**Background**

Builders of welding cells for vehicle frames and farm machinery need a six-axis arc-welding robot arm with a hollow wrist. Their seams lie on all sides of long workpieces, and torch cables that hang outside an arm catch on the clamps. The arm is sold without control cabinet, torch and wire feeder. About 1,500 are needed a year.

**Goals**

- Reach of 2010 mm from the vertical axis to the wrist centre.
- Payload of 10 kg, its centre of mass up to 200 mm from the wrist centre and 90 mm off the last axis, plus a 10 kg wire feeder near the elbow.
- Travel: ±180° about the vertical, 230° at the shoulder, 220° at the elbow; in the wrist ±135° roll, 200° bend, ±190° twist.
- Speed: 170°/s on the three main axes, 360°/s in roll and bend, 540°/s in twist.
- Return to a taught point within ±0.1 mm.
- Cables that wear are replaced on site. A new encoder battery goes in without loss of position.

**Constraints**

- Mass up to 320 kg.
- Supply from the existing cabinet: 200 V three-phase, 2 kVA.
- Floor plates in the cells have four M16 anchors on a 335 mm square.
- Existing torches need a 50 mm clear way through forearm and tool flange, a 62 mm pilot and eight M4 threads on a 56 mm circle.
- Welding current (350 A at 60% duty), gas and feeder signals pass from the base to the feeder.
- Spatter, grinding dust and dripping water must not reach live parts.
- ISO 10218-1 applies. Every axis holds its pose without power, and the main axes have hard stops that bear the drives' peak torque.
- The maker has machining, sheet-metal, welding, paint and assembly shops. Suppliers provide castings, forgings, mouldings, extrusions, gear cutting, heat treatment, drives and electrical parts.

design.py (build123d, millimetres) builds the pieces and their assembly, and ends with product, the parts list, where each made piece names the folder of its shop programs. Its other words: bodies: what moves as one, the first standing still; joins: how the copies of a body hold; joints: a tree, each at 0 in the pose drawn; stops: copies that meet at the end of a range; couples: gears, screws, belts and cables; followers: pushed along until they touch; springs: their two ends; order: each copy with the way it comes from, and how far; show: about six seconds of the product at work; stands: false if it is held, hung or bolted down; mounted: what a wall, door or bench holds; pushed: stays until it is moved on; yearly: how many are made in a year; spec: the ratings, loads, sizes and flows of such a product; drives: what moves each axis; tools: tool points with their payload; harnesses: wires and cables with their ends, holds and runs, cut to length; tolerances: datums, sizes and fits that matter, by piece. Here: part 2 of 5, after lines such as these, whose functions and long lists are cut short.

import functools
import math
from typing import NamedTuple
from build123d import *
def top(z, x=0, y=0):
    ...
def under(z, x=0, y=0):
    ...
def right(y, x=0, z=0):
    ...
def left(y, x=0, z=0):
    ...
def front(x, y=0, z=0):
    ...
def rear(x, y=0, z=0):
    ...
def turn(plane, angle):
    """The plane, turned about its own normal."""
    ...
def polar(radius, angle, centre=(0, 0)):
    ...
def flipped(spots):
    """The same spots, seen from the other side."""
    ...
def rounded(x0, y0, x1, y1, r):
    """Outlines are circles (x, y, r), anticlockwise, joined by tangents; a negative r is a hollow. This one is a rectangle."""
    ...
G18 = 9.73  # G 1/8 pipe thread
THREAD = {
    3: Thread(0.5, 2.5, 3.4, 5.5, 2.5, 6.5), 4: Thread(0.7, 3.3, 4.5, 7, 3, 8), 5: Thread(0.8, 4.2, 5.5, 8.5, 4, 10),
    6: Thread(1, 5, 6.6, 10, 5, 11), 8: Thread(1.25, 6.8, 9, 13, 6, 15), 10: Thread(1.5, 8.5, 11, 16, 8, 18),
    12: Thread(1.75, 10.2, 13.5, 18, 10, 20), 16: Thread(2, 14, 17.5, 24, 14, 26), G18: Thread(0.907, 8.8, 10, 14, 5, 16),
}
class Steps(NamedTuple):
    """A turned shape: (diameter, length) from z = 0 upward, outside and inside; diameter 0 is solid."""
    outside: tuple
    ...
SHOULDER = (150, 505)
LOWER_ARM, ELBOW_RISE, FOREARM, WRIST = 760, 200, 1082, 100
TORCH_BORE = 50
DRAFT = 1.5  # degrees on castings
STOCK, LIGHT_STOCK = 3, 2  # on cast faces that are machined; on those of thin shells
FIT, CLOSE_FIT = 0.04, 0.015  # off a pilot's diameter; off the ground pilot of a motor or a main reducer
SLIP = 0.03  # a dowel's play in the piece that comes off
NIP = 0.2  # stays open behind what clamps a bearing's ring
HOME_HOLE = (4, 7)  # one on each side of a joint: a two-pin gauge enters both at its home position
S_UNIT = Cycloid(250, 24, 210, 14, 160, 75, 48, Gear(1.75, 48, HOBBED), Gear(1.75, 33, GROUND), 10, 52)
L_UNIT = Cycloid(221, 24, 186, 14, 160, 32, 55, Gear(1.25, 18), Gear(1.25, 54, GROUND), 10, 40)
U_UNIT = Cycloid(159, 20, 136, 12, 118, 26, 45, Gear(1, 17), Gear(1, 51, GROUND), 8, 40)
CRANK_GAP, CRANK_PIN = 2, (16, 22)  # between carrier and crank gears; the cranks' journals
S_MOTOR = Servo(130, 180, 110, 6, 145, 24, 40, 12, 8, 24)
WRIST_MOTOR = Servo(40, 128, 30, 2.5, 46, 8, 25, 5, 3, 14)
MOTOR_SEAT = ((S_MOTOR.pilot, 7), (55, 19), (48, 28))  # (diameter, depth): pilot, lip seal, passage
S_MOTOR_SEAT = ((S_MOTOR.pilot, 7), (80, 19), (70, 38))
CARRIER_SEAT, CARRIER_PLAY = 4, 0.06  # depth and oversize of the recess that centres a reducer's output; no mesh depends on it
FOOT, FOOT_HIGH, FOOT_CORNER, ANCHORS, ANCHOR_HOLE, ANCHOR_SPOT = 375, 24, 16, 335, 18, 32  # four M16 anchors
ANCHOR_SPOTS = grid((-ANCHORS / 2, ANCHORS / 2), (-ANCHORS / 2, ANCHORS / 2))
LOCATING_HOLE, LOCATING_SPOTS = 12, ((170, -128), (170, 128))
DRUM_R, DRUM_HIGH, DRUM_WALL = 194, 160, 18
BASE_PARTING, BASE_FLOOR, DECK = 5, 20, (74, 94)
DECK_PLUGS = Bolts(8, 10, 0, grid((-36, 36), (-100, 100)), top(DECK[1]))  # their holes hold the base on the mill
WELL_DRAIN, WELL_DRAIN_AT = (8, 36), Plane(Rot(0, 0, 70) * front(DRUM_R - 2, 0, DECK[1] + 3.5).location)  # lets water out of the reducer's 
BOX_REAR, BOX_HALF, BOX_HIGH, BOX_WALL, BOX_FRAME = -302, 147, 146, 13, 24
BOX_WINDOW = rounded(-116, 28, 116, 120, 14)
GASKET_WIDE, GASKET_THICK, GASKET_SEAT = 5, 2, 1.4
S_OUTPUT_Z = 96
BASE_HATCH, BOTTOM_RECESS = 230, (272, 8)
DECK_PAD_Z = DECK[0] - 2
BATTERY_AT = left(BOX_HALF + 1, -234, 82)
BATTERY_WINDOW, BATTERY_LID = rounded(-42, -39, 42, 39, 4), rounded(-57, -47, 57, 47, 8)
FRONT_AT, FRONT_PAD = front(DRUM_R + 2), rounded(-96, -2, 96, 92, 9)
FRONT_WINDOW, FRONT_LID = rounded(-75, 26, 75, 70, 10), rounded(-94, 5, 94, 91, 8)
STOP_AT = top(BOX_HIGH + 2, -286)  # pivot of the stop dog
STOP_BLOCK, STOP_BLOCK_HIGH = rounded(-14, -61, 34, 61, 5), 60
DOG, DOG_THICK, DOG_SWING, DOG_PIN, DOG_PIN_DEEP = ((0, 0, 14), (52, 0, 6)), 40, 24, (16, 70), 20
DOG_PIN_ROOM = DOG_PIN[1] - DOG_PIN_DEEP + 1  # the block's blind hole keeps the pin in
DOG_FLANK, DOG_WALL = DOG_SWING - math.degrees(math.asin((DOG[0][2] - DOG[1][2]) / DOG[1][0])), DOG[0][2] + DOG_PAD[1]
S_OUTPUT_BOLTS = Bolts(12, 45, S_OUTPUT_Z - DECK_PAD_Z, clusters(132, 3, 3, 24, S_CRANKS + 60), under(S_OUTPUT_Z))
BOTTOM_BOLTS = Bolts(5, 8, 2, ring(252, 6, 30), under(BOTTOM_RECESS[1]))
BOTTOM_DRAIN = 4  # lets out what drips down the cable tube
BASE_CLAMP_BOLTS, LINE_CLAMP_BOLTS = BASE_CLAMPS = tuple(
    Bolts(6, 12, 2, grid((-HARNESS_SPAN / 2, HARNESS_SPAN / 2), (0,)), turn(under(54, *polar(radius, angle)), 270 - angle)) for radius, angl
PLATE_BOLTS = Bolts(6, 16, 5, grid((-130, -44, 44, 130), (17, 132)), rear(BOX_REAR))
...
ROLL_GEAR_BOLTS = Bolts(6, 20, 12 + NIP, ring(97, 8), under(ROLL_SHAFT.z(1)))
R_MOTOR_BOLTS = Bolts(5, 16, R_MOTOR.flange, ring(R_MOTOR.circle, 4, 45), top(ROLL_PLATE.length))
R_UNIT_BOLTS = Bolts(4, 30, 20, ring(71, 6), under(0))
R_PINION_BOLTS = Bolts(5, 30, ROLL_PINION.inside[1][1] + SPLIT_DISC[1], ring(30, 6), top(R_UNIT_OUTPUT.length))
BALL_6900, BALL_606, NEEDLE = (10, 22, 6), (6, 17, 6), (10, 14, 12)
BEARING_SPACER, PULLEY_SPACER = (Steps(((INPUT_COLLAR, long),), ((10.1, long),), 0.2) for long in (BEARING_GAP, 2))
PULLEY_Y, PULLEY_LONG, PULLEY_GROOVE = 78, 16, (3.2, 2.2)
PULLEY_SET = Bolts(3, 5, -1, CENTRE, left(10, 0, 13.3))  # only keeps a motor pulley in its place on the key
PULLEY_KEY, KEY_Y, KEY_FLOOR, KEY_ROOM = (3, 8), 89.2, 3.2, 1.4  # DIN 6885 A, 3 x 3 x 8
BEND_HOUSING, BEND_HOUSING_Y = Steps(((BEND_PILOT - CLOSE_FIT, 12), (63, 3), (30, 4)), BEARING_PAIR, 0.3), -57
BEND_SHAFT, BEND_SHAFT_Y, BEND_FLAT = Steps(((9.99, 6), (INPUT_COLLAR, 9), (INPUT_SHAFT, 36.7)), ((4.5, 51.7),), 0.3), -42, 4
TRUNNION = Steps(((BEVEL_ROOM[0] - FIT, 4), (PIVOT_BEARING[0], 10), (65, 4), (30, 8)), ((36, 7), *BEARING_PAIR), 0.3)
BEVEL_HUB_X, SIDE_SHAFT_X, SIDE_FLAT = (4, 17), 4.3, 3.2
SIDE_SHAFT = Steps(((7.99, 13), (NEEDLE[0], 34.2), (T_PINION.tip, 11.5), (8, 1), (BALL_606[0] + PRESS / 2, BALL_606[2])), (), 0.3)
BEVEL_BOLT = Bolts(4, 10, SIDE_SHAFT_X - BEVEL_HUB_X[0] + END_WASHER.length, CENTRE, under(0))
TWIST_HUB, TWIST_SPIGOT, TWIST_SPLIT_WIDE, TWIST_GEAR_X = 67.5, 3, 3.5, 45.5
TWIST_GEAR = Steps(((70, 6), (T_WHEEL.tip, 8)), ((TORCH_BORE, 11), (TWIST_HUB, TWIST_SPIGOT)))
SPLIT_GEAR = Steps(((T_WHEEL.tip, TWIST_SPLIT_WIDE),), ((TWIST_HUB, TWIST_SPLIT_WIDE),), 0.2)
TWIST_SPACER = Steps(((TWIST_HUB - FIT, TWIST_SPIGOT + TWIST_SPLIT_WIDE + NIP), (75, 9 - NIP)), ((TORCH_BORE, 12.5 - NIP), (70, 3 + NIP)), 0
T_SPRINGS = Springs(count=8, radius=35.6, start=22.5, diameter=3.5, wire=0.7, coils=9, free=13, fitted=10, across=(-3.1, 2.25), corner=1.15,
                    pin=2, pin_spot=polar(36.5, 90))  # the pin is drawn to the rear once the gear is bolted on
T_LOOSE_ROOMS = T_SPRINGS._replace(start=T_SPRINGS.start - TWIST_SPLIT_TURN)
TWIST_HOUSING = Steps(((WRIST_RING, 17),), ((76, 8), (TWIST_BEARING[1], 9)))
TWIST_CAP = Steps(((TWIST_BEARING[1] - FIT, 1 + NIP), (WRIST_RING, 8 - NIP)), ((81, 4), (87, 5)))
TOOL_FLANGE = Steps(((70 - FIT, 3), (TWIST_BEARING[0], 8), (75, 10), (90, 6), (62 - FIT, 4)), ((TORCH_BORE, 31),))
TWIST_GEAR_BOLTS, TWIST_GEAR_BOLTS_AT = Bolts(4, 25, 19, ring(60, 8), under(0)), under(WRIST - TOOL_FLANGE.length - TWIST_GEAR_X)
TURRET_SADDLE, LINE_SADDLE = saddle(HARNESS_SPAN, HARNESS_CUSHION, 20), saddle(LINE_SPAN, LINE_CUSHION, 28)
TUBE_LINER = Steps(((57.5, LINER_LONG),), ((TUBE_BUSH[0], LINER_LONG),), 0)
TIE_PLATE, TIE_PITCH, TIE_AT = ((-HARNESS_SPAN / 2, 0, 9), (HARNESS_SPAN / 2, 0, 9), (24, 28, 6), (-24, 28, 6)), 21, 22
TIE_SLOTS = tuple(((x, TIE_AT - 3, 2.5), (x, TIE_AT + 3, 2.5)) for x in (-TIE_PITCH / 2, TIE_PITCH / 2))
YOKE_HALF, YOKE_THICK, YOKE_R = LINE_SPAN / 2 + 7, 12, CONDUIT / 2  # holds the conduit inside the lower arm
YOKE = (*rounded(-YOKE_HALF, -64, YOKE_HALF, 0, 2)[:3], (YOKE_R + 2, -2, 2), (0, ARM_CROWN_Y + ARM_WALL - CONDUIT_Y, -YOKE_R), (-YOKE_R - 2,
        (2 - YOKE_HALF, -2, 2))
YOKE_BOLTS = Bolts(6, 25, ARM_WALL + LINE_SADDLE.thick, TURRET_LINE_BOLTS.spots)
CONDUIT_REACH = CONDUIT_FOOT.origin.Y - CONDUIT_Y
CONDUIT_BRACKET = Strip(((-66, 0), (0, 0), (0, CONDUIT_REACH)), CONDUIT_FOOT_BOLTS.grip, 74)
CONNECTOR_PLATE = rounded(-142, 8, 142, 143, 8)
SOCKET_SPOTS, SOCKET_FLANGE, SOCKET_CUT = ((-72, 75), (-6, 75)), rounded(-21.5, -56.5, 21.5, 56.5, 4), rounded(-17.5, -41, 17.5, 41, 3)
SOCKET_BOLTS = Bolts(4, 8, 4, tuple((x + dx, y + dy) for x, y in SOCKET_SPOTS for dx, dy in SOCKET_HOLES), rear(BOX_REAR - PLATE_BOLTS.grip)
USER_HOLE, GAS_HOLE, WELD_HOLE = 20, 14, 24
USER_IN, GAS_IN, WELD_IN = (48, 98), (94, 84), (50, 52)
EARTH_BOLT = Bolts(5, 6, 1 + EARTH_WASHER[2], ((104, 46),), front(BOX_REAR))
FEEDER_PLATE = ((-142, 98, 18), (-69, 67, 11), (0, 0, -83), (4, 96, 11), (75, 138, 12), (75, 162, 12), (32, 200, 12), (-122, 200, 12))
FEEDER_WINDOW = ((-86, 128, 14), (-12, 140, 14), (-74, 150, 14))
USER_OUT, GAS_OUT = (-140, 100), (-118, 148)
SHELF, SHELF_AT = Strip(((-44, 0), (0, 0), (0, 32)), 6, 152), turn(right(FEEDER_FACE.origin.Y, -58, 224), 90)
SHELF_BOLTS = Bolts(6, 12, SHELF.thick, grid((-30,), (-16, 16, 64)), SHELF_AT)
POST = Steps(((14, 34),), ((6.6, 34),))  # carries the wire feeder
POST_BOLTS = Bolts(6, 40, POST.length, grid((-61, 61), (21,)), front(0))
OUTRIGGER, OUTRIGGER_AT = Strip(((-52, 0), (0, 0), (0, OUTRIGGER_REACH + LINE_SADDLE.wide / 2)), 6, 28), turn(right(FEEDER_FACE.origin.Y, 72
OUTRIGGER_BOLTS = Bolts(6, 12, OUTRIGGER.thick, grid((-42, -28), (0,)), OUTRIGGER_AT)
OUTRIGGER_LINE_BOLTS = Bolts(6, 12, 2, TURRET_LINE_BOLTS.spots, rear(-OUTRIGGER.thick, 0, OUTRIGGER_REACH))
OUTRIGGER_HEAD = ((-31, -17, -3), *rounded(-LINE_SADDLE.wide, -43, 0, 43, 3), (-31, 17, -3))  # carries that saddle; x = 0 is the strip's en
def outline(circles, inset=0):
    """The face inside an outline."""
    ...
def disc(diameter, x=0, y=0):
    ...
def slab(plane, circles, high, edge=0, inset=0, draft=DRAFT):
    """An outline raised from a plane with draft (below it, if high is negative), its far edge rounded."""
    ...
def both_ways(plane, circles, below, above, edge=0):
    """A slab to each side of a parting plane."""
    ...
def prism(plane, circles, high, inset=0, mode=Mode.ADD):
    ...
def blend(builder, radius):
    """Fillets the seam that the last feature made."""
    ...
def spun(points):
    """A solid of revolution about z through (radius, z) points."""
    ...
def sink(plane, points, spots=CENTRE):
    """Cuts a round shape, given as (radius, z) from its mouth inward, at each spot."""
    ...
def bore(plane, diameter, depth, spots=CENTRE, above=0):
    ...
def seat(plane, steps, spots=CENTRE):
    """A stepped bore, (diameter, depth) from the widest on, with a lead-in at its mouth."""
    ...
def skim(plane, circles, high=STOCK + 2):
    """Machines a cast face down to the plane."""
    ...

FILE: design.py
def home(*planes):
    for plane in planes:
        bore(plane, *HOME_HOLE, above=3)


def tap(bolts, plane=None, through=0, drilled=0):
    """Tapped holes: the thread at its major diameter, and the tap drill beyond it."""
    r, core = bolts.size / 2, THREAD[bolts.size].drill / 2
    blind = [(r, -bolts.tapped), (core, -bolts.tapped), (core, -(drilled or bolts.drilled))]
    sink(plane or bolts.plane, [(r, 0)] + ([(r, -through)] if through else blind), bolts.spots)


def clear(bolts, plane=None, sunk=0):
    """Clearance holes through the grip, with counterbores that reach so far above the heads' seats."""
    thread = THREAD[bolts.size]
    heads = [(thread.counterbore / 2, bolts.grip + sunk), (thread.counterbore / 2, bolts.grip)] if sunk else []
    sink(plane or bolts.plane, heads + [(thread.clear / 2, bolts.grip), (thread.clear / 2, 0)], bolts.spots)


def contour(steps, chamfer, side):
    """(radius, z) along turned steps, each standing corner chamfered. side: 1 outside, -1 inside."""
    points, z = [], 0
    for k, (diameter, length) in enumerate(steps):
        r = diameter / 2
        rises = [side * (r - steps[n][0] / 2) if 0 <= n < len(steps) else math.inf for n in (k - 1, k + 1)]
        first, last = [min(chamfer, rise / 2, length / 3) if rise > 0 and r else 0 for rise in rises]
        points += [(r - side * first, z), (r, z + first)] if first else [(r, z)]
        z += length
        points += [(r, z - last), (r - side * last, z)] if last else [(r, z)]
        if not r and k in (0, len(steps) - 1):
            points.pop(0 if k == 0 else -1)
    return points


def lathe(steps):
    """Revolves a turned shape about z."""
    add(spun([(0, 0), *contour(steps.outside, steps.chamfer, 1), (0, steps.length)]))
    if steps.inside:
        sink(Plane.XY, [point for point in contour(steps.inside, steps.chamfer, -1) if point[0]])


def teeth(gear):
    """The face of an involute spur gear, 20 degrees, with a tooth on +x."""
    pressure = math.radians(20)
    base, root, tip = gear.radius * math.cos(pressure), gear.radius - 1.25 * gear.module, gear.tip / 2
    start = max(base, root)
    joins = (start, gear.radius, tip) if gear.teeth < 20 else (start, tip)

    def half(r):
        at = math.acos(min(base / r, 1))
        return math.degrees((math.pi * gear.module / 2 - gear.backlash) / (2 * gear.radius) + math.tan(pressure) - pressure - math.tan(at) + at)

    edges, step = [], 360 / gear.teeth
    for middle in (k * step for k in range(gear.teeth)):
        for side in (-1, 1):
            for low, high in zip(joins, joins[1:]):
                edges.append(Edge.make_three_point_arc(*(polar(r, middle + side * half(r)) for r in (low, (low + high) / 2, high))))
            if start > root:
                edges.append(Edge.make_line(*(polar(r, middle + side * half(start)) for r in (root, start))))
        edges.append(Edge.make_three_point_arc(*(polar(tip, middle + side * half(tip)) for side in (-1, 0, 1))))
        edges.append(Edge.make_line(polar(root, middle + half(start)), polar(root, middle + step - half(start))))
    return Face(Wire(edges))


def hob(steps, step, gear):
    """Cuts the teeth into that step of a turned blank."""
    gaps = Face(Wire.make_circle(gear.tip / 2 + 1), [teeth(gear).outer_wire()])
    extrude(Pos(0, 0, steps.z(step)) * gaps, steps.outside[step][1], dir=(0, 0, 1), mode=Mode.SUBTRACT)


# ---------------------------------------------------------------- castings

@functools.cache
def base_casting():
    parting, foot = top(BASE_PARTING), rounded(-FOOT / 2, -FOOT / 2, FOOT / 2, FOOT / 2, FOOT_CORNER)
    with BuildPart() as base:
        add(slab(parting, disc(2 * DRUM_R), DRUM_HIGH - BASE_PARTING, 4))
        add(slab(parting, rounded(BOX_REAR - 2 * STOCK, -BOX_HALF, -60, BOX_HALF, 10), BOX_HIGH - BASE_PARTING, 5))
        fillet(base.edges(Select.NEW).filter_by_position(Axis.Z, FOOT_HIGH, DRUM_HIGH), 8)
        with BuildPart(mode=Mode.PRIVATE) as cove:
            add(base.part)
            prism(top(0), disc(2 * FOOT), FOOT_HIGH)
            blend(cove, 5)
            prism(parting, foot, FOOT_HIGH + 5, 4, Mode.INTERSECT)
        add(cove.part)
        split(bisect_by=rear(BOX_REAR - STOCK), keep=Keep.BOTTOM)
        add(slab(parting, foot, FOOT_HIGH - BASE_PARTING, 3))
        add(slab(parting, foot, -BASE_PARTING - STOCK))
        add(slab(parting, disc(2 * DRUM_R), -BASE_PARTING - STOCK))
        prism(FRONT_AT.offset(-36), FRONT_PAD, 36 + STOCK)
        # Well for the reducer, and under its deck the cable room
        add(slab(top(DRUM_HIGH + 1), disc(2 * DRUM_R), DECK[1] - DRUM_HIGH - 1, 8, DRUM_WALL + 4), mode=Mode.SUBTRACT)
        add(slab(top(DECK[1]), disc(S_UNIT.carrier + 30), S_OUTPUT_Z + CARRIER_SEAT + STOCK - DECK[1]))
        middle = (BASE_FLOOR + DECK[0]) / 2
        add(both_ways(top(middle), disc(2 * (DRUM_R - DRUM_WALL - 4)), BASE_FLOOR - middle, DECK[0] - middle, 8), mode=Mode.SUBTRACT)
        room = rounded(BOX_REAR + BOX_FRAME, BOX_WALL + 2 - BOX_HALF, 4 - DRUM_R, BOX_HALF - BOX_WALL - 2, 12)
        add(both_ways(top(middle), room, BASE_FLOOR - 2 - middle, BOX_HIGH - BOX_FRAME - middle, 6), mode=Mode.SUBTRACT)
        prism(rear(-120), rounded(-70, BASE_FLOOR + 1, 70, DECK[0] - 1, 12), 90, mode=Mode.SUBTRACT)
        prism(rear(BOX_REAR + BOX_FRAME + 8), BOX_WINDOW, 2 * BOX_FRAME, mode=Mode.SUBTRACT)
        bore(top(BASE_FLOOR + 1), BASE_HATCH, 2 * BASE_FLOOR)
        add(slab(under(DECK[0]), disc(S_UNIT.carrier), 2 + STOCK))
        for clamp in BASE_CLAMPS:
            drop = DECK[0] - clamp.plane.origin.Z
            add(slab(clamp.plane.offset(-drop), rounded(-39, -10, 39, 10, 6), drop + STOCK))
        bore(top(DRUM_HIGH), CABLE_TUBE_D - 2 * STOCK, DRUM_HIGH - middle)
        # Pads for the earth bar, the stop block and the battery cover
        prism(EARTH_BAR_BOLTS.plane.offset(STOCK), EARTH_PAD, -28)
        add(slab(STOP_AT.offset(-8), STOP_BLOCK, 8 + STOCK))
        prism(BATTERY_AT.offset(-8), BATTERY_LID, 8 + STOCK)
        prism(BATTERY_AT.offset(-32), BATTERY_WINDOW, 40, mode=Mode.SUBTRACT)
        prism(FRONT_AT.offset(-46), FRONT_WINDOW, 56, mode=Mode.SUBTRACT)
    return base.part


def make_base():
    with BuildPart() as base:
        add(base_casting())
        skim(under(0), disc(2 * FOOT))
        bore(under(0), *BOTTOM_RECESS)
        skim(under(DECK_PAD_Z), disc(S_UNIT.carrier + 4))
        for clamp in BASE_CLAMPS:
            skim(clamp.plane, rounded(-47, -10, 47, 10, 9))
        skim(top(S_OUTPUT_Z + CARRIER_SEAT), disc(S_UNIT.carrier + 40))
        seat(top(S_OUTPUT_Z + CARRIER_SEAT), S_OUTPUT_SEAT)
        clear(S_OUTPUT_BOLTS)
        bore(top(FOOT_HIGH), ANCHOR_SPOT, 2, ANCHOR_SPOTS)
        bore(top(FOOT_HIGH), ANCHOR_HOLE, FOOT_HIGH, ANCHOR_SPOTS)
        bore(top(FOOT_HIGH), LOCATING_HOLE, FOOT_HIGH, LOCATING_SPOTS)
        tap(DECK_PLUGS, drilled=DECK[1] - DECK[0])
        bore(WELL_DRAIN_AT, *WELL_DRAIN)
        skim(rear(BOX_REAR), disc(2 * FOOT))
        skim(STOP_AT, disc(160))
        skim(EARTH_BAR_BOLTS.plane, EARTH_PAD)
        skim(BATTERY_AT, rounded(-60, -50, 60, 50, 1))
        skim(FRONT_AT, disc(2 * FOOT))
        for face, window in ((PLATE_BOLTS.plane, BOX_WINDOW), (BATTERY_AT, BATTERY_WINDOW), (FRONT_AT, FRONT_WINDOW)):
            prism(face, window, -GASKET_SEAT, -GASKET_WIDE, Mode.SUBTRACT)
        bore(STOP_AT, DOG_PIN[0], DOG_PIN_DEEP)
        bore(EARTH_THREAD.plane, 20, 0, above=3)
        bore(S_OUTLET.plane, THREAD[G18].counterbore, 0, above=3)
        bore(top(S_OUTPUT_Z, 0, S_OUTLET_Y), THREAD[G18].clear, S_OUTLET_DROP)
        tap(S_OUTLET, drilled=S_OUTLET_DEEP)
        home(BASE_HOME)
        tap(BOTTOM_BOLTS, through=BASE_FLOOR - BOTTOM_RECESS[1])
        tap(STOP_BOLTS, through=STOP_ROOF)
        for bolts in (*BASE_CLAMPS, PLATE_BOLTS, BATTERY_BOLTS, FRONT_BOLTS, EARTH_BAR_BOLTS, EARTH_THREAD):
            tap(bolts)
    return base.part


def reducer_room(plane, unit, motor_plane):
    """The core for the grease room behind a reducer and the way of its input gear"""
    deep, through = unit.sunk + CRANK_GAP + unit.face + 6, (plane.origin - motor_plane.origin).length
    r, throat = unit.pilot / 2 - STOCK, MOTOR_SEAT[-1][0] / 2 - STOCK
    return plane.location * spun([(0, 30), (r, 30), (r, 4 - deep), (r - 4, -deep), (48, -deep - 4), (36, 26 - through), (throat, 26 - through),
                                  (throat, -through - 30), (0, -through - 30)])


@functools.cache
def turret_casting():
    parting = right(0)
    with BuildPart() as turret:
        prism(top(TUB_BOTTOM), TUB, 170)
        add(slab(top(TUB_BOTTOM + 170), TUB, TUB_FLOOR - TUB_BOTTOM - 170, 8, TUB_WALL, draft=0), mode=Mode.SUBTRACT)
        split(bisect_by=TUB_RIM, keep=Keep.BOTTOM)
        fillet(turret.faces().sort_by(Axis.Z)[-1].edges(), 5)
        add(slab(top(TUB_BOTTOM), BRIM, BRIM_HIGH, 6, draft=0) - slab(top(TUB_FLOOR - 2), TUB, BRIM_HIGH, inset=TUB_WALL / 2, draft=0))
        add(slab(top(TUB_BOTTOM + 1), STRIKER, BRIM_HIGH + 1, 3, draft=0))
        # Gear case of the S axis, with the motor's pedestal and pads for the cable clamps
        add(slab(top(S_SEAT_Z - STOCK), disc(2 * S_CASE_R), S_CASE_TOP - S_SEAT_Z + STOCK, 10, draft=0))
        prism(S_MOTOR_AT.offset(-2), rounded(-66, -66, 66, 66, 16), TUB_FLOOR - S_MOTOR_AT.origin.Z)
        prism(S_MOTOR_AT.offset(-2), rounded(-90, 0, 90, 90, 5), 20, mode=Mode.SUBTRACT)
        prism(S_MOTOR_AT.offset(-2), S_MOTOR_PAD, 2 + STOCK)
        prism(TURRET_CLAMP_BOLTS.plane, rounded(-41, -12, 41, 12, 8), TUB_FLOOR - TURRET_PAD_Z - 2)
        add(slab(TURRET_LINE_BOLTS.plane, rounded(-45, -15, 45, 15, 12), -45, 8))
        # Cheek that carries the L axis
        add(both_ways(parting, CHEEK, -CHEEK_Y[1], -CHEEK_Y[0], 8))
        add(slab(left(CHEEK_Y[1] - 4, *SHOULDER), MOTOR_BOSS, L_MOTOR_AT.origin.Y + STOCK - CHEEK_Y[1] + 4))
        blend(turret, 8)
        add(both_ways(parting, CHEEK_LUG, -LUG_Y - STOCK, -L_SEAT.origin.Y + STOCK))
        prism(right(CHEEK_WEB_Y[1]), CHEEK_WEB, CHEEK_WEB_Y[1] - CHEEK_WEB_Y[0])
        add(slab(right(0, *SHOULDER), disc(L_UNIT.flange + 8), -L_SEAT.origin.Y + STOCK))
        add(slab(CONDUIT_FOOT.offset(-10), CONDUIT_PAD, 10))
        add(slab(L_POST_AT.offset(-10), disc(BUFFER.outside[0][0] + 2), 10 + STOCK))
        add(slab(GUSSET_AT, GUSSET, -16, 4, draft=0))
        prism(right(CHEEK_Y[1] + 1), CHEEK_WINDOW, CHEEK_Y[1] - CHEEK_Y[0] + 2, mode=Mode.SUBTRACT)
        add(reducer_room(L_SEAT, L_UNIT, L_MOTOR_AT), mode=Mode.SUBTRACT)
        add(slab(top(S_SEAT_Z - 10), disc(S_ROOM[0]), S_ROOM[1] - S_SEAT_Z + 10, 3, draft=0), mode=Mode.SUBTRACT)
        bore(top(S_CASE_TOP), CABLE_TUBE_D - 1, 40)
        bore(S_MOTOR_AT, S_MOTOR_SEAT[-1][0] - 2 * STOCK, 40, above=10)
        bore(S_MOTOR_AT.offset(-36), 74, 31)
    return turret.part


def make_turret():
    with BuildPart() as turret:
        add(turret_casting())
        skim(under(S_SEAT_Z), disc(2 * S_CASE_R + 4))
        seat(under(S_SEAT_Z), S_CASE_SEAT)
        skim(S_MOTOR_AT, S_MOTOR_PAD)
        seat(S_MOTOR_AT, S_MOTOR_SEAT)
        skim(L_SEAT, disc(344))
        seat(L_SEAT, L_CASE_SEAT)
        seat(L_POST_AT, (POST_SEAT,))
        skim(L_MOTOR_AT, disc(200))
        seat(L_MOTOR_AT, MOTOR_SEAT)
        skim(LIFT_THREADS[1].plane, rounded(-46, -27, 34, 45, 1))
        home(*TURRET_HOMES)
        for bolts in (S_CASE_BOLTS, L_CASE_BOLTS, S_MOTOR_BOLTS, L_MOTOR_BOLTS, L_POST_BOLT, TURRET_CLAMP_BOLTS, TURRET_LINE_BOLTS, CONDUIT_FOOT_BOLTS,
                      *LIFT_THREADS):
            tap(bolts)
        bore(S_PLUGS.plane, THREAD[G18].counterbore, 0, S_PLUGS.spots, above=2)
        tap(TUB_BOLT, through=TUB_WALL + 1)
        tap(S_PLUGS, drilled=24)
        tap(L_INLET, drilled=60)
    return turret.part


def arm_side(line, beyond):
    """All that lies beyond one side of the lower arm; the line is (z, y), eased at its bends."""
    with BuildPart(mode=Mode.PRIVATE) as waste:
        with BuildSketch(Plane.YZ) as side:
            Polygon(*[(y, z) for z, y in line], (beyond, line[-1][0]), (beyond, line[0][0]), align=None)
            fillet(side.vertices().filter_by_position(Axis.Y, 0, LOWER_ARM), 40)
        extrude(amount=200, both=True)
    return waste.part


@functools.cache
def lower_arm_skin():
    parting = right(ARM_PARTING)
    with BuildPart() as arm:
        add(both_ways(parting, ARM, -40, 100))
        add(arm_side(ARM_OUTER, -250), mode=Mode.SUBTRACT)
        blend(arm, ARM_EDGE)
        add(arm_side(ARM_INNER, 0), mode=Mode.SUBTRACT)
        blend(arm, ARM_EDGE - 4)
        for unit, bolts in ((L_UNIT, L_OUTPUT_BOLTS), (U_UNIT, U_OUTPUT_BOLTS)):
            add(slab(bolts.plane.offset(6), disc(unit.carrier + 22), -6 - CARRIER_SEAT - STOCK))
        for z, radius, wide, start, end, y in ARM_DOGS:
            with BuildSketch(left(ARM_PARTING, 0, z)):
                SlotArc(Edge.make_circle(radius, start_angle=-end, end_angle=-start), wide)
            extrude(amount=y - ARM_PARTING, taper=DRAFT)
            fillet(arm.faces().filter_by_position(Axis.Y, y - 0.1, y + 0.1).edges(), 3)
    return arm.part


@functools.cache
def lower_arm_core():
    """The room inside the lower arm, with the conduit's two mouths and the two core holes."""
    with BuildPart() as core:
        loft([top(z).location * outline(rounded(x0, ARM_ROOF_Y, x1, y, corner)) for z, x0, x1, y, corner in ARM_ROOM], ruled=True)
        for mouth in ARM_MOUTHS:
            with BuildPart() as trough:
                add(slab(right(MOUTH_FLOOR_Y), mouth, 104, inset=-2))
                fillet(trough.faces().sort_by(Axis.Y)[-1].edges(), MOUTH_EDGE)
        for hole in ARM_CORE_HOLES:
            add(slab(right(ARM_PARTING), hole, -55))
    return core.part


def make_lower_arm():
    with BuildPart() as arm:
        add(lower_arm_skin())
        add(lower_arm_core(), mode=Mode.SUBTRACT)
        for unit, bolts in ((L_UNIT, L_OUTPUT_BOLTS), (U_UNIT, U_OUTPUT_BOLTS)):
            face = left(ARM_SEAT_Y + CARRIER_SEAT, 0, bolts.plane.origin.Z)
            skim(face, disc(unit.carrier + 23))
            seat(face, ((unit.carrier + CARRIER_PLAY, CARRIER_SEAT),))
            clear(bolts)
            bore(bolts.plane.offset(bolts.grip), WASHER_SEAT, OUTPUT_WASHER[2], bolts.spots, above=14)
        home(*ARM_HOMES)
        bore(ARM_PLUGS.plane, THREAD[G18].counterbore, 0, ARM_PLUGS.spots, above=2)
        tap(ARM_PLUGS, drilled=ARM_SEAT_Y - ARM_HUB_Y)
        for z in ARM_CLAMP_Z:
            bore(right(ARM_CROWN_Y, CONDUIT_X, z), THREAD[YOKE_BOLTS.size].clear, ARM_WAIST_Y - ARM_CROWN_Y, YOKE_BOLTS.spots)
    return arm.part


@functools.cache
def elbow_casting():
    parting, x0, x1 = right(0), GEAR_CASE_X[0] + 1, GEAR_CASE_X[1] + STOCK
    with BuildPart() as elbow:
        prism(front(x0, 0, ELBOW_RISE), disc(2 * GEAR_CASE_R), x1 - x0)
        add(slab(front(x0), ((0, ELBOW_RISE, GEAR_CASE_R - 8), (*LOBE, LOBE_R)), LOBE_END - x0, 12, draft=0))
        add(both_ways(parting, ELBOW_WEB, -ELBOW_WEB_Y[1], -ELBOW_WEB_Y[0], 10))
        add(slab(parting, BOX_PAD, STOCK - BOX_PAD_Y))
        add(slab(parting, ((0, 0, U_HUB_R - 3), (*U_POST_SPOT, U_POST_BOSS)), STOCK - U_SEAT.origin.Y))
        add(slab(left(0), disc(180), U_MOTOR_AT.origin.Y + STOCK))
        blend(elbow, 5)
        for plane, diameter in REAR_PADS:
            prism(plane.offset(-2), disc(diameter), 2 + STOCK)
        add(slab(right(ELBOW_WEB_Y[1] + 1), ELBOW_POCKET, 36, 5), mode=Mode.SUBTRACT)
        add(reducer_room(U_SEAT, U_UNIT, U_MOTOR_AT), mode=Mode.SUBTRACT)
        # Room for the roll gears
        bore(front(GEAR_ROOM_X[1], 0, ELBOW_RISE), R_WHEEL.tip + 10, GEAR_ROOM_X[1] - GEAR_ROOM_X[0])
        bore(front(LOBE_END - 11, *LOBE), R_PINION.tip + 8, LOBE_END - 11 - GEAR_ROOM_X[0])
        for plane, steps in ((R_FRONT, R_FRONT_SEAT), (R_REAR, R_REAR_SEAT), (R_DRIVE, R_DRIVE_SEAT)):
            bore(plane, steps[-1][0] - 2 * STOCK, steps[-1][1], above=10)
    return elbow.part


def make_elbow_housing():
    with BuildPart() as elbow:
        add(elbow_casting())
        skim(U_SEAT, ((0, 0, U_HUB_R + 10), (*U_POST_SPOT, U_POST_BOSS + 6)))
        seat(U_SEAT, U_CASE_SEAT)
        seat(U_POST_AT, (POST_SEAT,))
        skim(U_MOTOR_AT, disc(200))
        seat(U_MOTOR_AT, MOTOR_SEAT)
        skim(R_FRONT, disc(2 * GEAR_CASE_R + 4))
        for plane, diameter in REAR_PADS:
            skim(plane, disc(diameter + 4))
        skim(right(BOX_PAD_Y, 220, ELBOW_RISE), disc(150))
        for plane, steps in ((R_FRONT, R_FRONT_SEAT), (R_REAR, R_REAR_SEAT), (R_DRIVE, R_DRIVE_SEAT)):
            seat(plane, steps)
        for bolts in (U_CASE_BOLTS, U_MOTOR_BOLTS, U_POST_BOLT, BRACKET_BOLTS, R_CAP_BOLTS, R_PLATE_BOLTS, GUIDE_BOLTS, CABLE_BOX_BOLTS):
            tap(bolts)
        for port in (U_INLET, R_PLUGS):
            bore(port.plane, THREAD[G18].counterbore, 0, port.spots, above=3)
        home(ELBOW_HOME)
        tap(U_INLET, drilled=44)
        tap(R_PLUGS, through=10)
    return elbow.part


def hollow(plane, circles, deep, edge, inset, spots, boss):
    """The room inside a shell, less the bosses of its screws."""
    with BuildPart(mode=Mode.PRIVATE) as room:
        add(slab(plane, circles, deep, edge, inset))
        for spot in spots:
            add(slab(plane.offset(deep), disc(boss + 2 * abs(deep) * math.tan(math.radians(DRAFT)), *spot), -deep), mode=Mode.SUBTRACT)
    return room.part


def cable_shell(deep, edge):
    """One half of the cable box, from the joint face: the lid if deep is positive, else the box."""
    side = math.copysign(1, deep)
    joint, deep = right(CONDUIT_Y + side * LIGHT_STOCK), deep + side * LIGHT_STOCK
    with BuildPart(mode=Mode.PRIVATE) as shell:
        add(slab(joint, CABLE_BOX, deep, edge))
        prism(SNOUT, disc(SNOUT_D), SNOUT_LONG)
        split(bisect_by=joint, keep=Keep.TOP if deep > 0 else Keep.BOTTOM)
        for spot in LID_BOLTS.spots:
            add(slab(joint, disc(15, *spot), side * (CABLE_LID_DEEP - 10)))
        floor = CABLE_BOX_WALL if deep > 0 else CABLE_BOX_BOLTS.grip + LIGHT_STOCK
        add(hollow(joint, CABLE_BOX, deep - side * floor, max(edge - CABLE_BOX_WALL, 5), CABLE_BOX_WALL, LID_BOLTS.spots, 17), mode=Mode.SUBTRACT)
        bore(SNOUT.offset(SNOUT_LONG + 2), SNOUT_BORE, SNOUT_LONG + 2 - CABLE_BOX_WALL)
        bore(SNOUT.offset(SNOUT_LONG), CONDUIT_WAY, SNOUT_LONG)
        bore(GROMMET_AT.offset(12), GROMMET_HOLE, 14)
    return shell.part


@functools.cache
def cable_box_casting():
    return cable_shell(CONDUIT_Y - BOX_PAD_Y - LIGHT_STOCK, CABLE_BOX_EDGE)


def make_cable_box():
    with BuildPart() as box:
        add(cable_box_casting())
        skim(left(BOX_PAD_Y, 215, ELBOW_RISE), disc(220))
        skim(right(CONDUIT_Y, 200, 180), disc(260))
        clear(CABLE_BOX_BOLTS)
        tap(LID_BOLTS)
    return box.part


@functools.cache
def cable_lid_casting():
    return cable_shell(CABLE_LID_DEEP, CABLE_LID_EDGE)


def make_cable_box_lid():
    with BuildPart() as lid:
        add(cable_lid_casting())
        skim(left(CONDUIT_Y, 200, 180), disc(260))
        clear(LID_BOLTS, sunk=CABLE_LID_DEEP)
    return lid.part


def neck_section(belly, ridge=NECK_TOP):
    """Flat flanks between a round keel and the ridge that holds the wrist leads."""
    y = NECK_HALF - 18
    return ((0, belly + 34, 34), (y, -14, 18), (y, 26, 18), (0, ridge - 26, 26), (-y, 26, 18), (-y, -14, 18))


def neck_tube(inset, x0, x1):
    step = (x1 - x0) / (len(NECK_BELLY) - 1)
    return Solid.make_loft([(front(x0 + k * step).location * outline(neck_section(belly), inset)).outer_wire() for k, belly in enumerate(NECK_BELLY)])

@functools.cache
def neck_skin():
    x0, x1 = NECK_X
    with BuildPart() as neck:
        add(neck_tube(0, x0 + NECK_FLANGE - 2, x1 - NECK_FLANGE + 2))
        add(slab(front(x0 - STOCK), disc(COLLAR), NECK_FLANGE + STOCK, draft=0))
        add(slab(rear(x1 + STOCK), NECK_FRONT, NECK_FLANGE + STOCK, 3, draft=0))
    return neck.part


@functools.cache
def neck_core():
    x0, x1 = NECK_X
    with BuildPart() as core:
        add(neck_tube(NECK_WALL, x0 + NECK_FLANGE - 1, x1 - NECK_FLANGE + 1))
        prism(front(x0 - 45), disc(ROLL_BORE + 4), 65)
        prism(rear(x1 + 45), ((0, 0, 38), (0, 28, 21)), 65)
    return core.part


def make_forearm_neck():
    with BuildPart() as neck:
        add(neck_skin())
        add(neck_core(), mode=Mode.SUBTRACT)
        for plane, steps in ((rear(NECK_X[0]), NECK_REAR_SEAT), (front(NECK_X[1]), NECK_FRONT_SEAT)):
            skim(plane, disc(220))
            seat(plane, (steps,))
        clear(NECK_BOLTS)
        clear(FORK_BOLTS)
        bore(rear(NECK_X[0], *NECK_DOWEL), 6 + SLIP, 9)
        bore(front(NECK_X[1], *FORK_DOWEL), 6 + SLIP, 9)
    return neck.part


@functools.cache
def fork_casting():
    with BuildPart() as fork:
        add(both_ways(right(0), FORK, -FORK_HALF - 2, FORK_HALF + 2))
        with BuildSketch(front(NECK_X[1] - 10)):
            Polygon(*CHIN, align=None)
            mirror(about=Plane.YZ)
        extrude(amount=100, mode=Mode.SUBTRACT)
        prism(rear(NECK_X[1]), disc(FORK_PILOT + 2 * STOCK), 2 * STOCK)
        # The gap between the beams, and the torch cable's channel under the motors
        prism(top(-100), rounded(FORK_CROTCH, -FORK_GAP, 1300, FORK_GAP, 45), 220, mode=Mode.SUBTRACT)
        channel = ((FORK_ROOT + 12, -26, 12), (810, 41 - FORK_GAP, 40), (960, 41 - FORK_GAP, 40), (960, FORK_GAP - 41, 40), (810, FORK_GAP - 41, 40),
                   (FORK_ROOT + 12, 26, 12))
        add(slab(top(-100), channel, 100 + TORCH_WAY, 6, draft=0), mode=Mode.SUBTRACT)
        add(both_ways(right(0), MOTOR_ROOM, 1 - FORK_GAP, FORK_GAP - 1, 3), mode=Mode.SUBTRACT)
        prism(left(-FORK_GAP - 1, FOREARM), disc(EAR), FORK_GAP + 3 - PIVOT_Y)
        prism(right(FORK_GAP + 1, FOREARM), disc(PIVOT_BEARING[1] + 16), FORK_GAP + 3 - PIVOT_Y)
        for side, motor, window in ((-1, B_MOTOR_AT, PLUG_WINDOWS[0]), (1, T_MOTOR_AT, PLUG_WINDOWS[1])):
            add(hollow(right(side * (FORK_HALF + 2)), COVER, side * (FORK_HALF + 2 - BELT_FLOOR), 0, FORK_RIM, COVER_SPOTS, COVER_BOSS), mode=Mode.SUBTRACT)
            prism(motor.offset(3), MOTOR_WINDOW, -14, mode=Mode.SUBTRACT)
            prism(right(side * (BELT_FLOOR + 1)), window, side * 14, mode=Mode.SUBTRACT)
    return fork.part


def make_forearm_fork():
    root = rear(NECK_X[1])
    with BuildPart() as fork:
        add(fork_casting())
        skim(root, disc(280), 10)
        prism(root, disc(FORK_PILOT - FIT), STOCK)
        chamfer(fork.faces().sort_by(Axis.X)[0].edges(), 0.5)
        seat(root.offset(STOCK), GUIDE_BUSH_SEAT)
        bore(root.offset(STOCK), LEAD_HOLE[0], 34, ((0, LEAD_HOLE[1]),))
        bore(rear(NECK_X[1], *FORK_DOWEL), 6, 8)
        tap(FORK_BOLTS)
        for cover, plate in ((RIGHT_COVER_BOLTS, B_PLATE_BOLTS), (LEFT_COVER_BOLTS, T_PLATE_BOLTS)):
            skim(cover.plane, rounded(700, -120, 1150, 120, 1))
            prism(plate.plane, MOTOR_PLATE, FORK_HALF - PAD_Y, -2, Mode.SUBTRACT)
            tap(cover)
            tap(plate)
        skim(left(-PIVOT_Y, FOREARM), disc(EAR + 2))
        skim(right(PIVOT_Y, FOREARM), disc(PIVOT_BEARING[1] + 18))
        skim(right(-PAD_Y, FOREARM), disc(EAR))
        seat(right(-PAD_Y, FOREARM), ((BEND_PILOT, 10),))
        clear(B_OUTPUT_BOLTS)
        skim(left(BELT_FLOOR, FOREARM), disc(PIVOT_BEARING[1] + 2), FORK_HALF - BELT_FLOOR)
        seat(left(BELT_FLOOR, FOREARM), PIVOT_SEAT)
        home(FORK_HOME)
    return fork.part


@functools.cache
def cover_casting():
    joint, deep = right(LIGHT_STOCK - FORK_HALF), COVER_DEEP + LIGHT_STOCK
    with BuildPart() as cover:
        add(slab(joint, COVER, deep, COVER_EDGE, COVER_INSET))
        add(hollow(joint, COVER, deep - COVER_WALL, COVER_EDGE - COVER_WALL, COVER_INSET + COVER_WALL + 1, COVER_SPOTS, COVER_BOSS), mode=Mode.SUBTRACT)
    return cover.part


def make_right_cover():
    with BuildPart() as cover:
        add(cover_casting())
        skim(left(-FORK_HALF), rounded(700, -120, 1150, 120, 1))
        clear(RIGHT_COVER_BOLTS, sunk=COVER_DEEP)
    return cover.part


def make_left_cover():
    with BuildPart() as cover:
        add(make_right_cover())
        mirror(about=Plane.XZ, mode=Mode.REPLACE)
    return cover.part


@functools.cache
def wrist_casting():
    (x0, x1), drum = WRIST_RING_X, BEND_SEAT.origin.Y - STOCK

    def drafted(shape, *plan):
        add(shape & both_ways(Plane.XY, rounded(*plan, 3), -80, 80))

    with BuildPart() as wrist:
        drafted(slab(rear(x1 + 2 * STOCK), ((0, 0, WRIST_RING / 2), (-SIDE_Y, 0, 13)), x1 + 2 * STOCK - x0 + 0.5, 5, draft=0), x0, -90, x1 + STOCK, 90)
        drafted(slab(right(drum - 1), ((0, 0, BEND_DRUM / 2), (46, -14, 10), (46, 14, 10)), drum - 1.5 + EAR_GAP, 5, draft=0), -90, drum, 90, -EAR_GAP)
        drafted(both_ways(right(43), ((0, 0, EAR / 2 + 1), (48, -8, 14), (48, 8, 14)), 44.5 - EAR_Y, 43.5 - EAR_GAP, 4), -90, EAR_GAP, 90, EAR_Y - 2)
        drafted(slab(left(50), disc(EAR - 1), 20, draft=0), -90, 0, 90, EAR_Y + STOCK)
        add(slab(top(WRIST_LUG_Z[0]), WRIST_LUG, WRIST_LUG_Z[1] - WRIST_LUG_Z[0], 2))
        bore(WRIST_FACE, TORCH_BORE - 2, x1 - x0 + 2, above=4)
    return wrist.part


def make_wrist_body():
    with BuildPart() as wrist:
        add(wrist_casting())
        skim(WRIST_FACE, disc(160))
        seat(WRIST_FACE, WRIST_SEAT)
        for diameter, depth in SIDE_SEAT:
            bore(WRIST_FACE, diameter, depth, ((SIDE_Y, 0),))
        bore(WRIST_FACE, 4, 6, TWIST_DOWELS)
        skim(BEND_SEAT, disc(BEND_DRUM + 1), 12)
        seat(BEND_SEAT, (BEND_POCKET,))
        skim(left(EAR_Y), disc(EAR))
        seat(left(EAR_Y), (BEVEL_ROOM,))
        for bolts in (B_CASE_BOLTS, TRUNNION_BOLTS, TWIST_BOLTS):
            tap(bolts)
        bore(WRIST_PLUG.plane, THREAD[G18].counterbore, 0, above=4)
        tap(WRIST_PLUG, through=12)
        tap(WRIST_VENT, drilled=17)
        for port in BEND_PORTS:
            tap(port, drilled=BEND_PORT_DEEP)
        home(WRIST_HOME)
    return wrist.part


# ---------------------------------------------------------------- turned and milled pieces

def plain(steps):
    with BuildPart() as piece:
        lathe(steps)
    return piece.part


def flat(offset, z0, z1):
    """Mills a flat that faces +x."""
    with Locations((offset, 0, z0)):
        Box(30, 130, z1 - z0, align=(Align.MIN, Align.CENTER, Align.MIN), mode=Mode.SUBTRACT)


def make_cable_tube():
    return plain(CABLE_TUBE)


def make_tube_liner():
    return plain(TUBE_LINER)


def make_centre_gear():
    with BuildPart() as gear:
        lathe(CENTRE_GEAR)
        hob(CENTRE_GEAR, 2, S_UNIT.sun)
        hob(CENTRE_GEAR, 4, S_WHEEL)
    return gear.part


def input_gear(steps, pinion):
    with BuildPart() as gear:
        lathe(steps)
        hob(steps, 0, pinion)
        with Locations((0, 0, steps.length)):
            Box(KEYWAY_TOP, S_MOTOR.key, steps.inside[-1][1], align=(Align.MIN, Align.CENTER, Align.MAX), mode=Mode.SUBTRACT)
    return gear.part


def make_s_input_gear():
    return input_gear(S_INPUT, S_PINION)


def make_l_input_gear():
    return input_gear(L_INPUT, L_UNIT.sun)


def make_u_input_gear():
    return input_gear(U_INPUT, U_UNIT.sun)


def make_roll_shaft():
    face = top(ROLL_SHAFT.z(5))
    with BuildPart() as shaft:
        lathe(ROLL_SHAFT)
        tap(ROLL_GEAR_BOLTS)
        tap(NECK_BOLTS, face, through=ROLL_SHAFT.outside[4][1])
        bore(face, 6, 8, (NECK_DOWEL,))
        home(ROLL_SHAFT_HOME)
    return shaft.part


def make_roll_gear():
    with BuildPart() as gear:
        lathe(ROLL_GEAR)
        clear(ROLL_GEAR_BOLTS, under(ROLL_GEAR_BOLTS.grip))
        hob(ROLL_GEAR, 1, R_WHEEL)
    return gear.part


def spring_places(springs, face):
    """Where the springs lie in a face of either half of a split gear; x is along the spring."""
    return [Plane(turn(face, springs.start + 360 * k / springs.count).location * Pos(0, springs.radius)) for k in range(springs.count)]


def spring_rooms(springs, face, thick):
    for place in spring_places(springs, face):
        prism(place, springs.room, -springs.deep, mode=Mode.SUBTRACT)
    bore(top(thick), springs.pin, thick, (springs.pin_spot,))


def make_roll_pinion():
    with BuildPart() as gear:
        lathe(ROLL_PINION)
        clear(R_PINION_BOLTS, top(ROLL_PINION.inside[0][1]))
        spring_rooms(R_SPRINGS, top(ROLL_PINION.z(2)), ROLL_PINION.z(2))
        hob(ROLL_PINION, 1, R_PINION)
    return gear.part


def make_split_pinion():
    with BuildPart() as gear:
        lathe(SPLIT_PINION)
        spring_rooms(R_SPRINGS, under(0), SPLIT_WIDE)
        hob(SPLIT_PINION, 0, R_PINION)
    return gear.part


def make_pinion_disc():
    with BuildPart() as plate:
        prism(Plane.XY, disc(SPLIT_DISC[0]), SPLIT_DISC[1])
        pierce(R_PINION_BOLTS, Plane.XY, SPLIT_DISC[1])
    return plate.part


def make_roll_bearing_cap():
    with BuildPart() as cap:
        lathe(ROLL_CAP)
        clear(R_CAP_BOLTS, top(ROLL_CAP.z(1) - NIP), sunk=6)
        home(ROLL_CAP_HOME)
    return cap.part


def make_roll_motor_plate():
    with BuildPart() as plate:
        lathe(ROLL_PLATE)
        flat(ROLL_PLATE_FLAT, 0, ROLL_PLATE.length)
        clear(R_PLATE_BOLTS, top(ROLL_PLATE.z(1)))
        tap(R_MOTOR_BOLTS)
        tap(R_UNIT_BOLTS)
    return plate.part


def make_guide_cap():
    with BuildPart() as cap:
        lathe(GUIDE_CAP)
        with Locations(Rot(0, 0, 180)):
            flat(GUIDE_CAP_FLAT, 0, GUIDE_CAP.z(2))
        clear(GUIDE_BOLTS, top(GUIDE_CAP.z(1)))
        prism(GUIDE_LEAD_AT.offset(GUIDE_CAP.length), GUIDE_LEAD, -GUIDE_CAP.inside[1][1], mode=Mode.SUBTRACT)
        tap(GUIDE_TUBE_BOLT, through=16)
    return cap.part


def make_lead_ring():
    with BuildPart() as collar:
        lathe(LEAD_RING)
        prism(GUIDE_LEAD_AT, GUIDE_LEAD, LEAD_RING.length, mode=Mode.SUBTRACT)
        tap(LEAD_RING_SET, through=14)
    return collar.part


def make_guide_tube():
    with BuildPart() as tube:
        with BuildSketch():
            Circle(GUIDE_TUBE[0] / 2)
            Circle(GUIDE_TUBE[1] / 2, mode=Mode.SUBTRACT)
        extrude(amount=GUIDE_TUBE_X[1] - GUIDE_TUBE_X[0])
        chamfer(tube.edges().filter_by(GeomType.CIRCLE).sort_by(SortBy.RADIUS)[:2], GUIDE_TUBE_MOUTH)
        bore(GUIDE_TUBE_HOLE, GUIDE_TUBE_BOLT.size + 0.2, 5)
    return tube.part


def make_feeder_post():
    return plain(POST)


def make_guide_bush():
    return plain(GUIDE_BUSH)


def make_bend_input_housing():
    with BuildPart() as housing:
        lathe(BEND_HOUSING)
        bore(top(BEND_HOUSING.z(2)), THREAD[B_OUTPUT_BOLTS.size].clear, BEND_HOUSING.outside[1][1], B_OUTPUT_BOLTS.spots)
    return housing.part


def key_shape(z):
    """A pulley's key, on +x of a shaft at that height."""
    with BuildPart(mode=Mode.PRIVATE) as key:
        with BuildSketch(front(KEY_FLOOR, 0, z)):
            SlotOverall(PULLEY_KEY[1], PULLEY_KEY[0], rotation=90)
        extrude(amount=PULLEY_KEY[0])
    return key.part


def make_bend_input_shaft():
    with BuildPart() as shaft:
        lathe(BEND_SHAFT)
        flat(BEND_FLAT, 0, BEND_SHAFT.z(1) - 0.5)
        add(key_shape(KEY_Y + BEND_SHAFT_Y), mode=Mode.SUBTRACT)
    return shaft.part


def make_bearing_spacer():
    return plain(BEARING_SPACER)


def make_pulley_spacer():
    return plain(PULLEY_SPACER)


def pulley_radius(count):
    """Over the teeth of an HTD 5M pulley."""
    return count * BELT_PITCH / math.tau - 0.57


def pulley_blank(count, shaft):
    over = 2 * pulley_radius(count)
    rim = (over, 10), (round(over) + 4, 1)
    if count > 30:
        return Steps((*rim, (42, 5)), ((33, 7), (shaft, PULLEY_LONG - 7)), 0.3)
    return Steps((*rim, (20, 5)), ((shaft, PULLEY_LONG),), 0.3)


def pulley(count, shaft):
    blank, (wide, deep) = pulley_blank(count, shaft), PULLEY_GROOVE
    with BuildPart() as wheel:
        lathe(blank)
        with BuildSketch():
            with PolarLocations(pulley_radius(count) - deep + wide, count):
                SlotOverall(2 * wide, wide)
        extrude(amount=blank.z(1), mode=Mode.SUBTRACT)
        Box(shaft / 2 + KEY_ROOM, PULLEY_KEY[0], PULLEY_LONG, align=(Align.MIN, Align.CENTER, Align.MIN), mode=Mode.SUBTRACT)
        if shaft == WRIST_MOTOR.shaft:
            tap(PULLEY_SET, through=7)
    return wheel.part


def make_bend_motor_pulley():
    return pulley(B_PULLEYS[0], WRIST_MOTOR.shaft)


def make_bend_pulley():
    return pulley(B_PULLEYS[1], BALL_6900[0])


def make_twist_motor_pulley():
    return pulley(T_PULLEYS[0], WRIST_MOTOR.shaft)


def make_twist_pulley():
    return pulley(T_PULLEYS[1], BALL_6900[0])


def make_trunnion():
    with BuildPart() as trunnion:
        lathe(TRUNNION)
        clear(TRUNNION_BOLTS, top(TRUNNION.z(1)), sunk=4)
    return trunnion.part


def make_twist_shaft():
    with BuildPart() as shaft:
        lathe(SIDE_SHAFT)
        flat(SIDE_FLAT, 0, SIDE_SHAFT.z(1) - 2)
        tap(BEVEL_BOLT)
        hob(SIDE_SHAFT, 2, T_PINION)
    return shaft.part


def make_twist_gear():
    with BuildPart() as gear:
        lathe(TWIST_GEAR)
        clear(TWIST_GEAR_BOLTS, TWIST_GEAR_BOLTS_AT, sunk=5)
        spring_rooms(T_SPRINGS, top(TWIST_GEAR.length), TWIST_GEAR.length)
        hob(TWIST_GEAR, 1, T_WHEEL)
    return gear.part


def make_split_gear():
    with BuildPart() as gear:
        lathe(SPLIT_GEAR)
        spring_rooms(T_LOOSE_ROOMS, under(0), TWIST_SPLIT_WIDE)
        hob(SPLIT_GEAR, 0, T_WHEEL)
    return gear.part


def make_twist_spacer():
    with BuildPart() as spacer:
        lathe(TWIST_SPACER)
        pierce(TWIST_GEAR_BOLTS, Plane.XY, TWIST_SPACER.length)
    return spacer.part


def make_twist_housing():
    with BuildPart() as housing:
        lathe(TWIST_HOUSING)
        clear(TWIST_BOLTS, top(0))
        bore(under(0), 4 + SLIP, 7, flipped(TWIST_DOWELS))
        bore(under(0, SIDE_Y), BALL_606[1], BALL_606[2] + 0.05)
        bore(under(0, SIDE_Y), 13, BALL_606[2] + 0.6)
    return housing.part


def make_twist_cap():
    with BuildPart() as cap:
        lathe(TWIST_CAP)
        clear(TWIST_BOLTS, top(TWIST_CAP.z(1) - NIP - TWIST_HOUSING.length), sunk=4)
    return cap.part


def make_tool_flange():
    with BuildPart() as flange:
        lathe(TOOL_FLANGE)
        tap(TWIST_GEAR_BOLTS)
        tap(TOOL_BOLTS, top(TOOL_FLANGE.length))
        bore(top(TOOL_FLANGE.z(4)), 4, TOOL_FLANGE.outside[3][1], TOOL_PIN)
    return flange.part


def slot_wall(side):
    """Two points beyond the ends of one wall of the stop block's slot."""
    return [polar(along, side * DOG_FLANK, polar(DOG_WALL, side * (DOG_FLANK + 90))) for along in (-12, 46)]


def make_stop_block():
    with BuildPart() as block:
        prism(Plane.XY, STOP_BLOCK, STOP_BLOCK_HIGH)
        with BuildSketch():
            Polygon(*slot_wall(-1), *slot_wall(1)[::-1], align=None)
        extrude(amount=DOG_THICK + 0.5, mode=Mode.SUBTRACT)
        bore(under(0), DOG_PIN[0] + SLIP, DOG_PIN_ROOM)
        clear(STOP_BOLTS, Plane.XY, sunk=STOP_BLOCK_HIGH - STOP_BOLTS.grip)
    return block.part


def make_stop_dog():
    with BuildPart() as dog:
        prism(Plane.XY, DOG, DOG_THICK)
        bore(top(DOG_THICK), DOG_PIN[0] + 0.1, DOG_THICK)
    return dog.part


def make_stop_post():
    return plain(STOP_POST)


def make_conduit_yoke():
    """Lies along z = 0 with its legs toward +y."""
    with BuildPart() as yoke:
        prism(Plane.XY, YOKE, YOKE_THICK)
        tap(YOKE_BOLTS, left(0, 0, YOKE_THICK / 2))
    return yoke.part


# ---------------------------------------------------------------- sheet pieces

def folds(strip):
    """The angle of each bend; positive folds up."""
    ways = [math.degrees(math.atan2(b[1] - a[1], b[0] - a[0])) for a, b in zip(strip.path, strip.path[1:])]
    return [(b - a + 180) % 360 - 180 for a, b in zip(ways, ways[1:])]


def fold(strip):
    """Bends a strip, with an inside radius of one thickness."""
    t, way, upper = strip.thick, 0, []
    for point, angle in zip(strip.path, [0, *folds(strip), 0]):
        upper.append(polar(t / math.cos(math.radians(angle / 2)), way + angle / 2 + 90, point))
        way += angle
    with BuildSketch(Plane.XZ) as section:
        Polygon(*strip.path, *upper[::-1], align=None)
        for low, high, angle in zip(strip.path[1:], upper[1:], folds(strip)):
            for point, radius in zip((high, low) if angle > 0 else (low, high), (t, 2 * t)):
                fillet(section.vertices().sort_by_distance(point)[0], radius)
    extrude(section.sketch, strip.wide / 2, both=True)


def pierce(bolts, plane, thick):
    bore(plane.offset(thick), THREAD[bolts.size].clear, thick, bolts.spots)


def cable_saddle(strip, bolts):
    with BuildPart() as clamp:
        fold(strip)
        pierce(bolts, Plane.XY, strip.thick)
    return clamp.part


def make_tie_plate():
    with BuildPart() as plate:
        prism(Plane.XY, TIE_PLATE, BASE_CLAMP_BOLTS.grip)
        for slot in TIE_SLOTS:
            prism(Plane.XY, slot, BASE_CLAMP_BOLTS.grip, mode=Mode.SUBTRACT)
        pierce(BASE_CLAMP_BOLTS, Plane.XY, BASE_CLAMP_BOLTS.grip)
    return plate.part


def make_turret_saddle():
    return cable_saddle(TURRET_SADDLE, TURRET_CLAMP_BOLTS)


def make_line_saddle():
    return cable_saddle(LINE_SADDLE, TURRET_LINE_BOLTS)


def make_conduit_bracket():
    eye = front(0, 0, CONDUIT_REACH)
    with BuildPart() as bracket:
        fold(CONDUIT_BRACKET)
        prism(eye, disc(CONDUIT_BRACKET.wide), -CONDUIT_BRACKET.thick)
        bore(eye, CONDUIT_WAY, CONDUIT_BRACKET.thick)
        pierce(CONDUIT_FOOT_BOLTS, turn(Plane.XY, 180), CONDUIT_BRACKET.thick)
    return bracket.part


def make_feeder_shelf():
    with BuildPart() as shelf:
        fold(SHELF)
        pierce(SHELF_BOLTS, Plane.XY, SHELF.thick)
        tap(POST_BOLTS, through=SHELF.thick)
    return shelf.part


def make_line_outrigger():
    with BuildPart() as outrigger:
        fold(OUTRIGGER)
        edge = OUTRIGGER.wide / 2 - 1
        prism(turn(rear(0, 0, OUTRIGGER.path[-1][1]), 90), ((-40, -edge, 1), *OUTRIGGER_HEAD, (-40, edge, 1)), OUTRIGGER.thick)
        pierce(OUTRIGGER_BOLTS, Plane.XY, OUTRIGGER.thick)
        tap(OUTRIGGER_LINE_BOLTS, through=OUTRIGGER.thick)
    return outrigger.part


def feeder_spots(bolts):
    """Where screws of the shelf or the outrigger meet the feeder plate."""
    return bolts._replace(spots=tuple(tuple(U_SEAT.to_local_coords(bolts.plane.from_local_coords(spot)))[:2] for spot in bolts.spots))


def make_feeder_plate():
    thick = BRACKET_BOLTS.grip
    with BuildPart() as plate:
        prism(Plane.XY, FEEDER_PLATE, thick)
        for opening in (FEEDER_WINDOW, disc(USER_HOLE, *USER_OUT), disc(GAS_HOLE, *GAS_OUT)):
            prism(Plane.XY, opening, thick, mode=Mode.SUBTRACT)
        pierce(BRACKET_BOLTS, Plane.XY, thick)
        for bolts in (SHELF_BOLTS, OUTRIGGER_BOLTS):
            tap(feeder_spots(bolts), top(thick), through=thick)
    return plate.part


def connector_openings():
    sockets = [tuple((x + dx, y + dy, r) for dx, dy, r in SOCKET_CUT) for x, y in SOCKET_SPOTS]
    return [*sockets, disc(USER_HOLE, *USER_IN), disc(GAS_HOLE, *GAS_IN), disc(WELD_HOLE, *WELD_IN)]


def make_connector_plate():
    with BuildPart() as plate:
        prism(Plane.XY, CONNECTOR_PLATE, PLATE_BOLTS.grip)
        for opening in connector_openings():
            prism(Plane.XY, opening, PLATE_BOLTS.grip, mode=Mode.SUBTRACT)
        pierce(PLATE_BOLTS, Plane.XY, PLATE_BOLTS.grip)
        tap(SOCKET_BOLTS, top(PLATE_BOLTS.grip), through=PLATE_BOLTS.grip)
        tap(EARTH_BOLT, turn(under(0), 180), through=PLATE_BOLTS.grip)
    return plate.part


def gasket(window):
    with BuildPart() as frame:
        prism(Plane.XY, window, GASKET_THICK, -GASKET_WIDE)
        prism(Plane.XY, window, GASKET_THICK, mode=Mode.SUBTRACT)
    return frame.part


def make_connector_gasket():
    return gasket(BOX_WINDOW)


def make_battery_gasket():
    return gasket(BATTERY_WINDOW)


def make_base_gasket():
    return gasket(FRONT_WINDOW)

def make_bottom_cover():
    with BuildPart() as cover:
        prism(Plane.XY, disc(BOTTOM_RECESS[0] - 2), BOTTOM_BOLTS.grip)
        pierce(BOTTOM_BOLTS, Plane.XY, BOTTOM_BOLTS.grip)
        bore(top(BOTTOM_BOLTS.grip), BOTTOM_DRAIN, BOTTOM_BOLTS.grip)
    return cover.part


def make_base_cover():
    with BuildPart() as cover:
        prism(Plane.XY, FRONT_LID, FRONT_BOLTS.grip)
        pierce(FRONT_BOLTS, Plane.XY, FRONT_BOLTS.grip)
    return cover.part
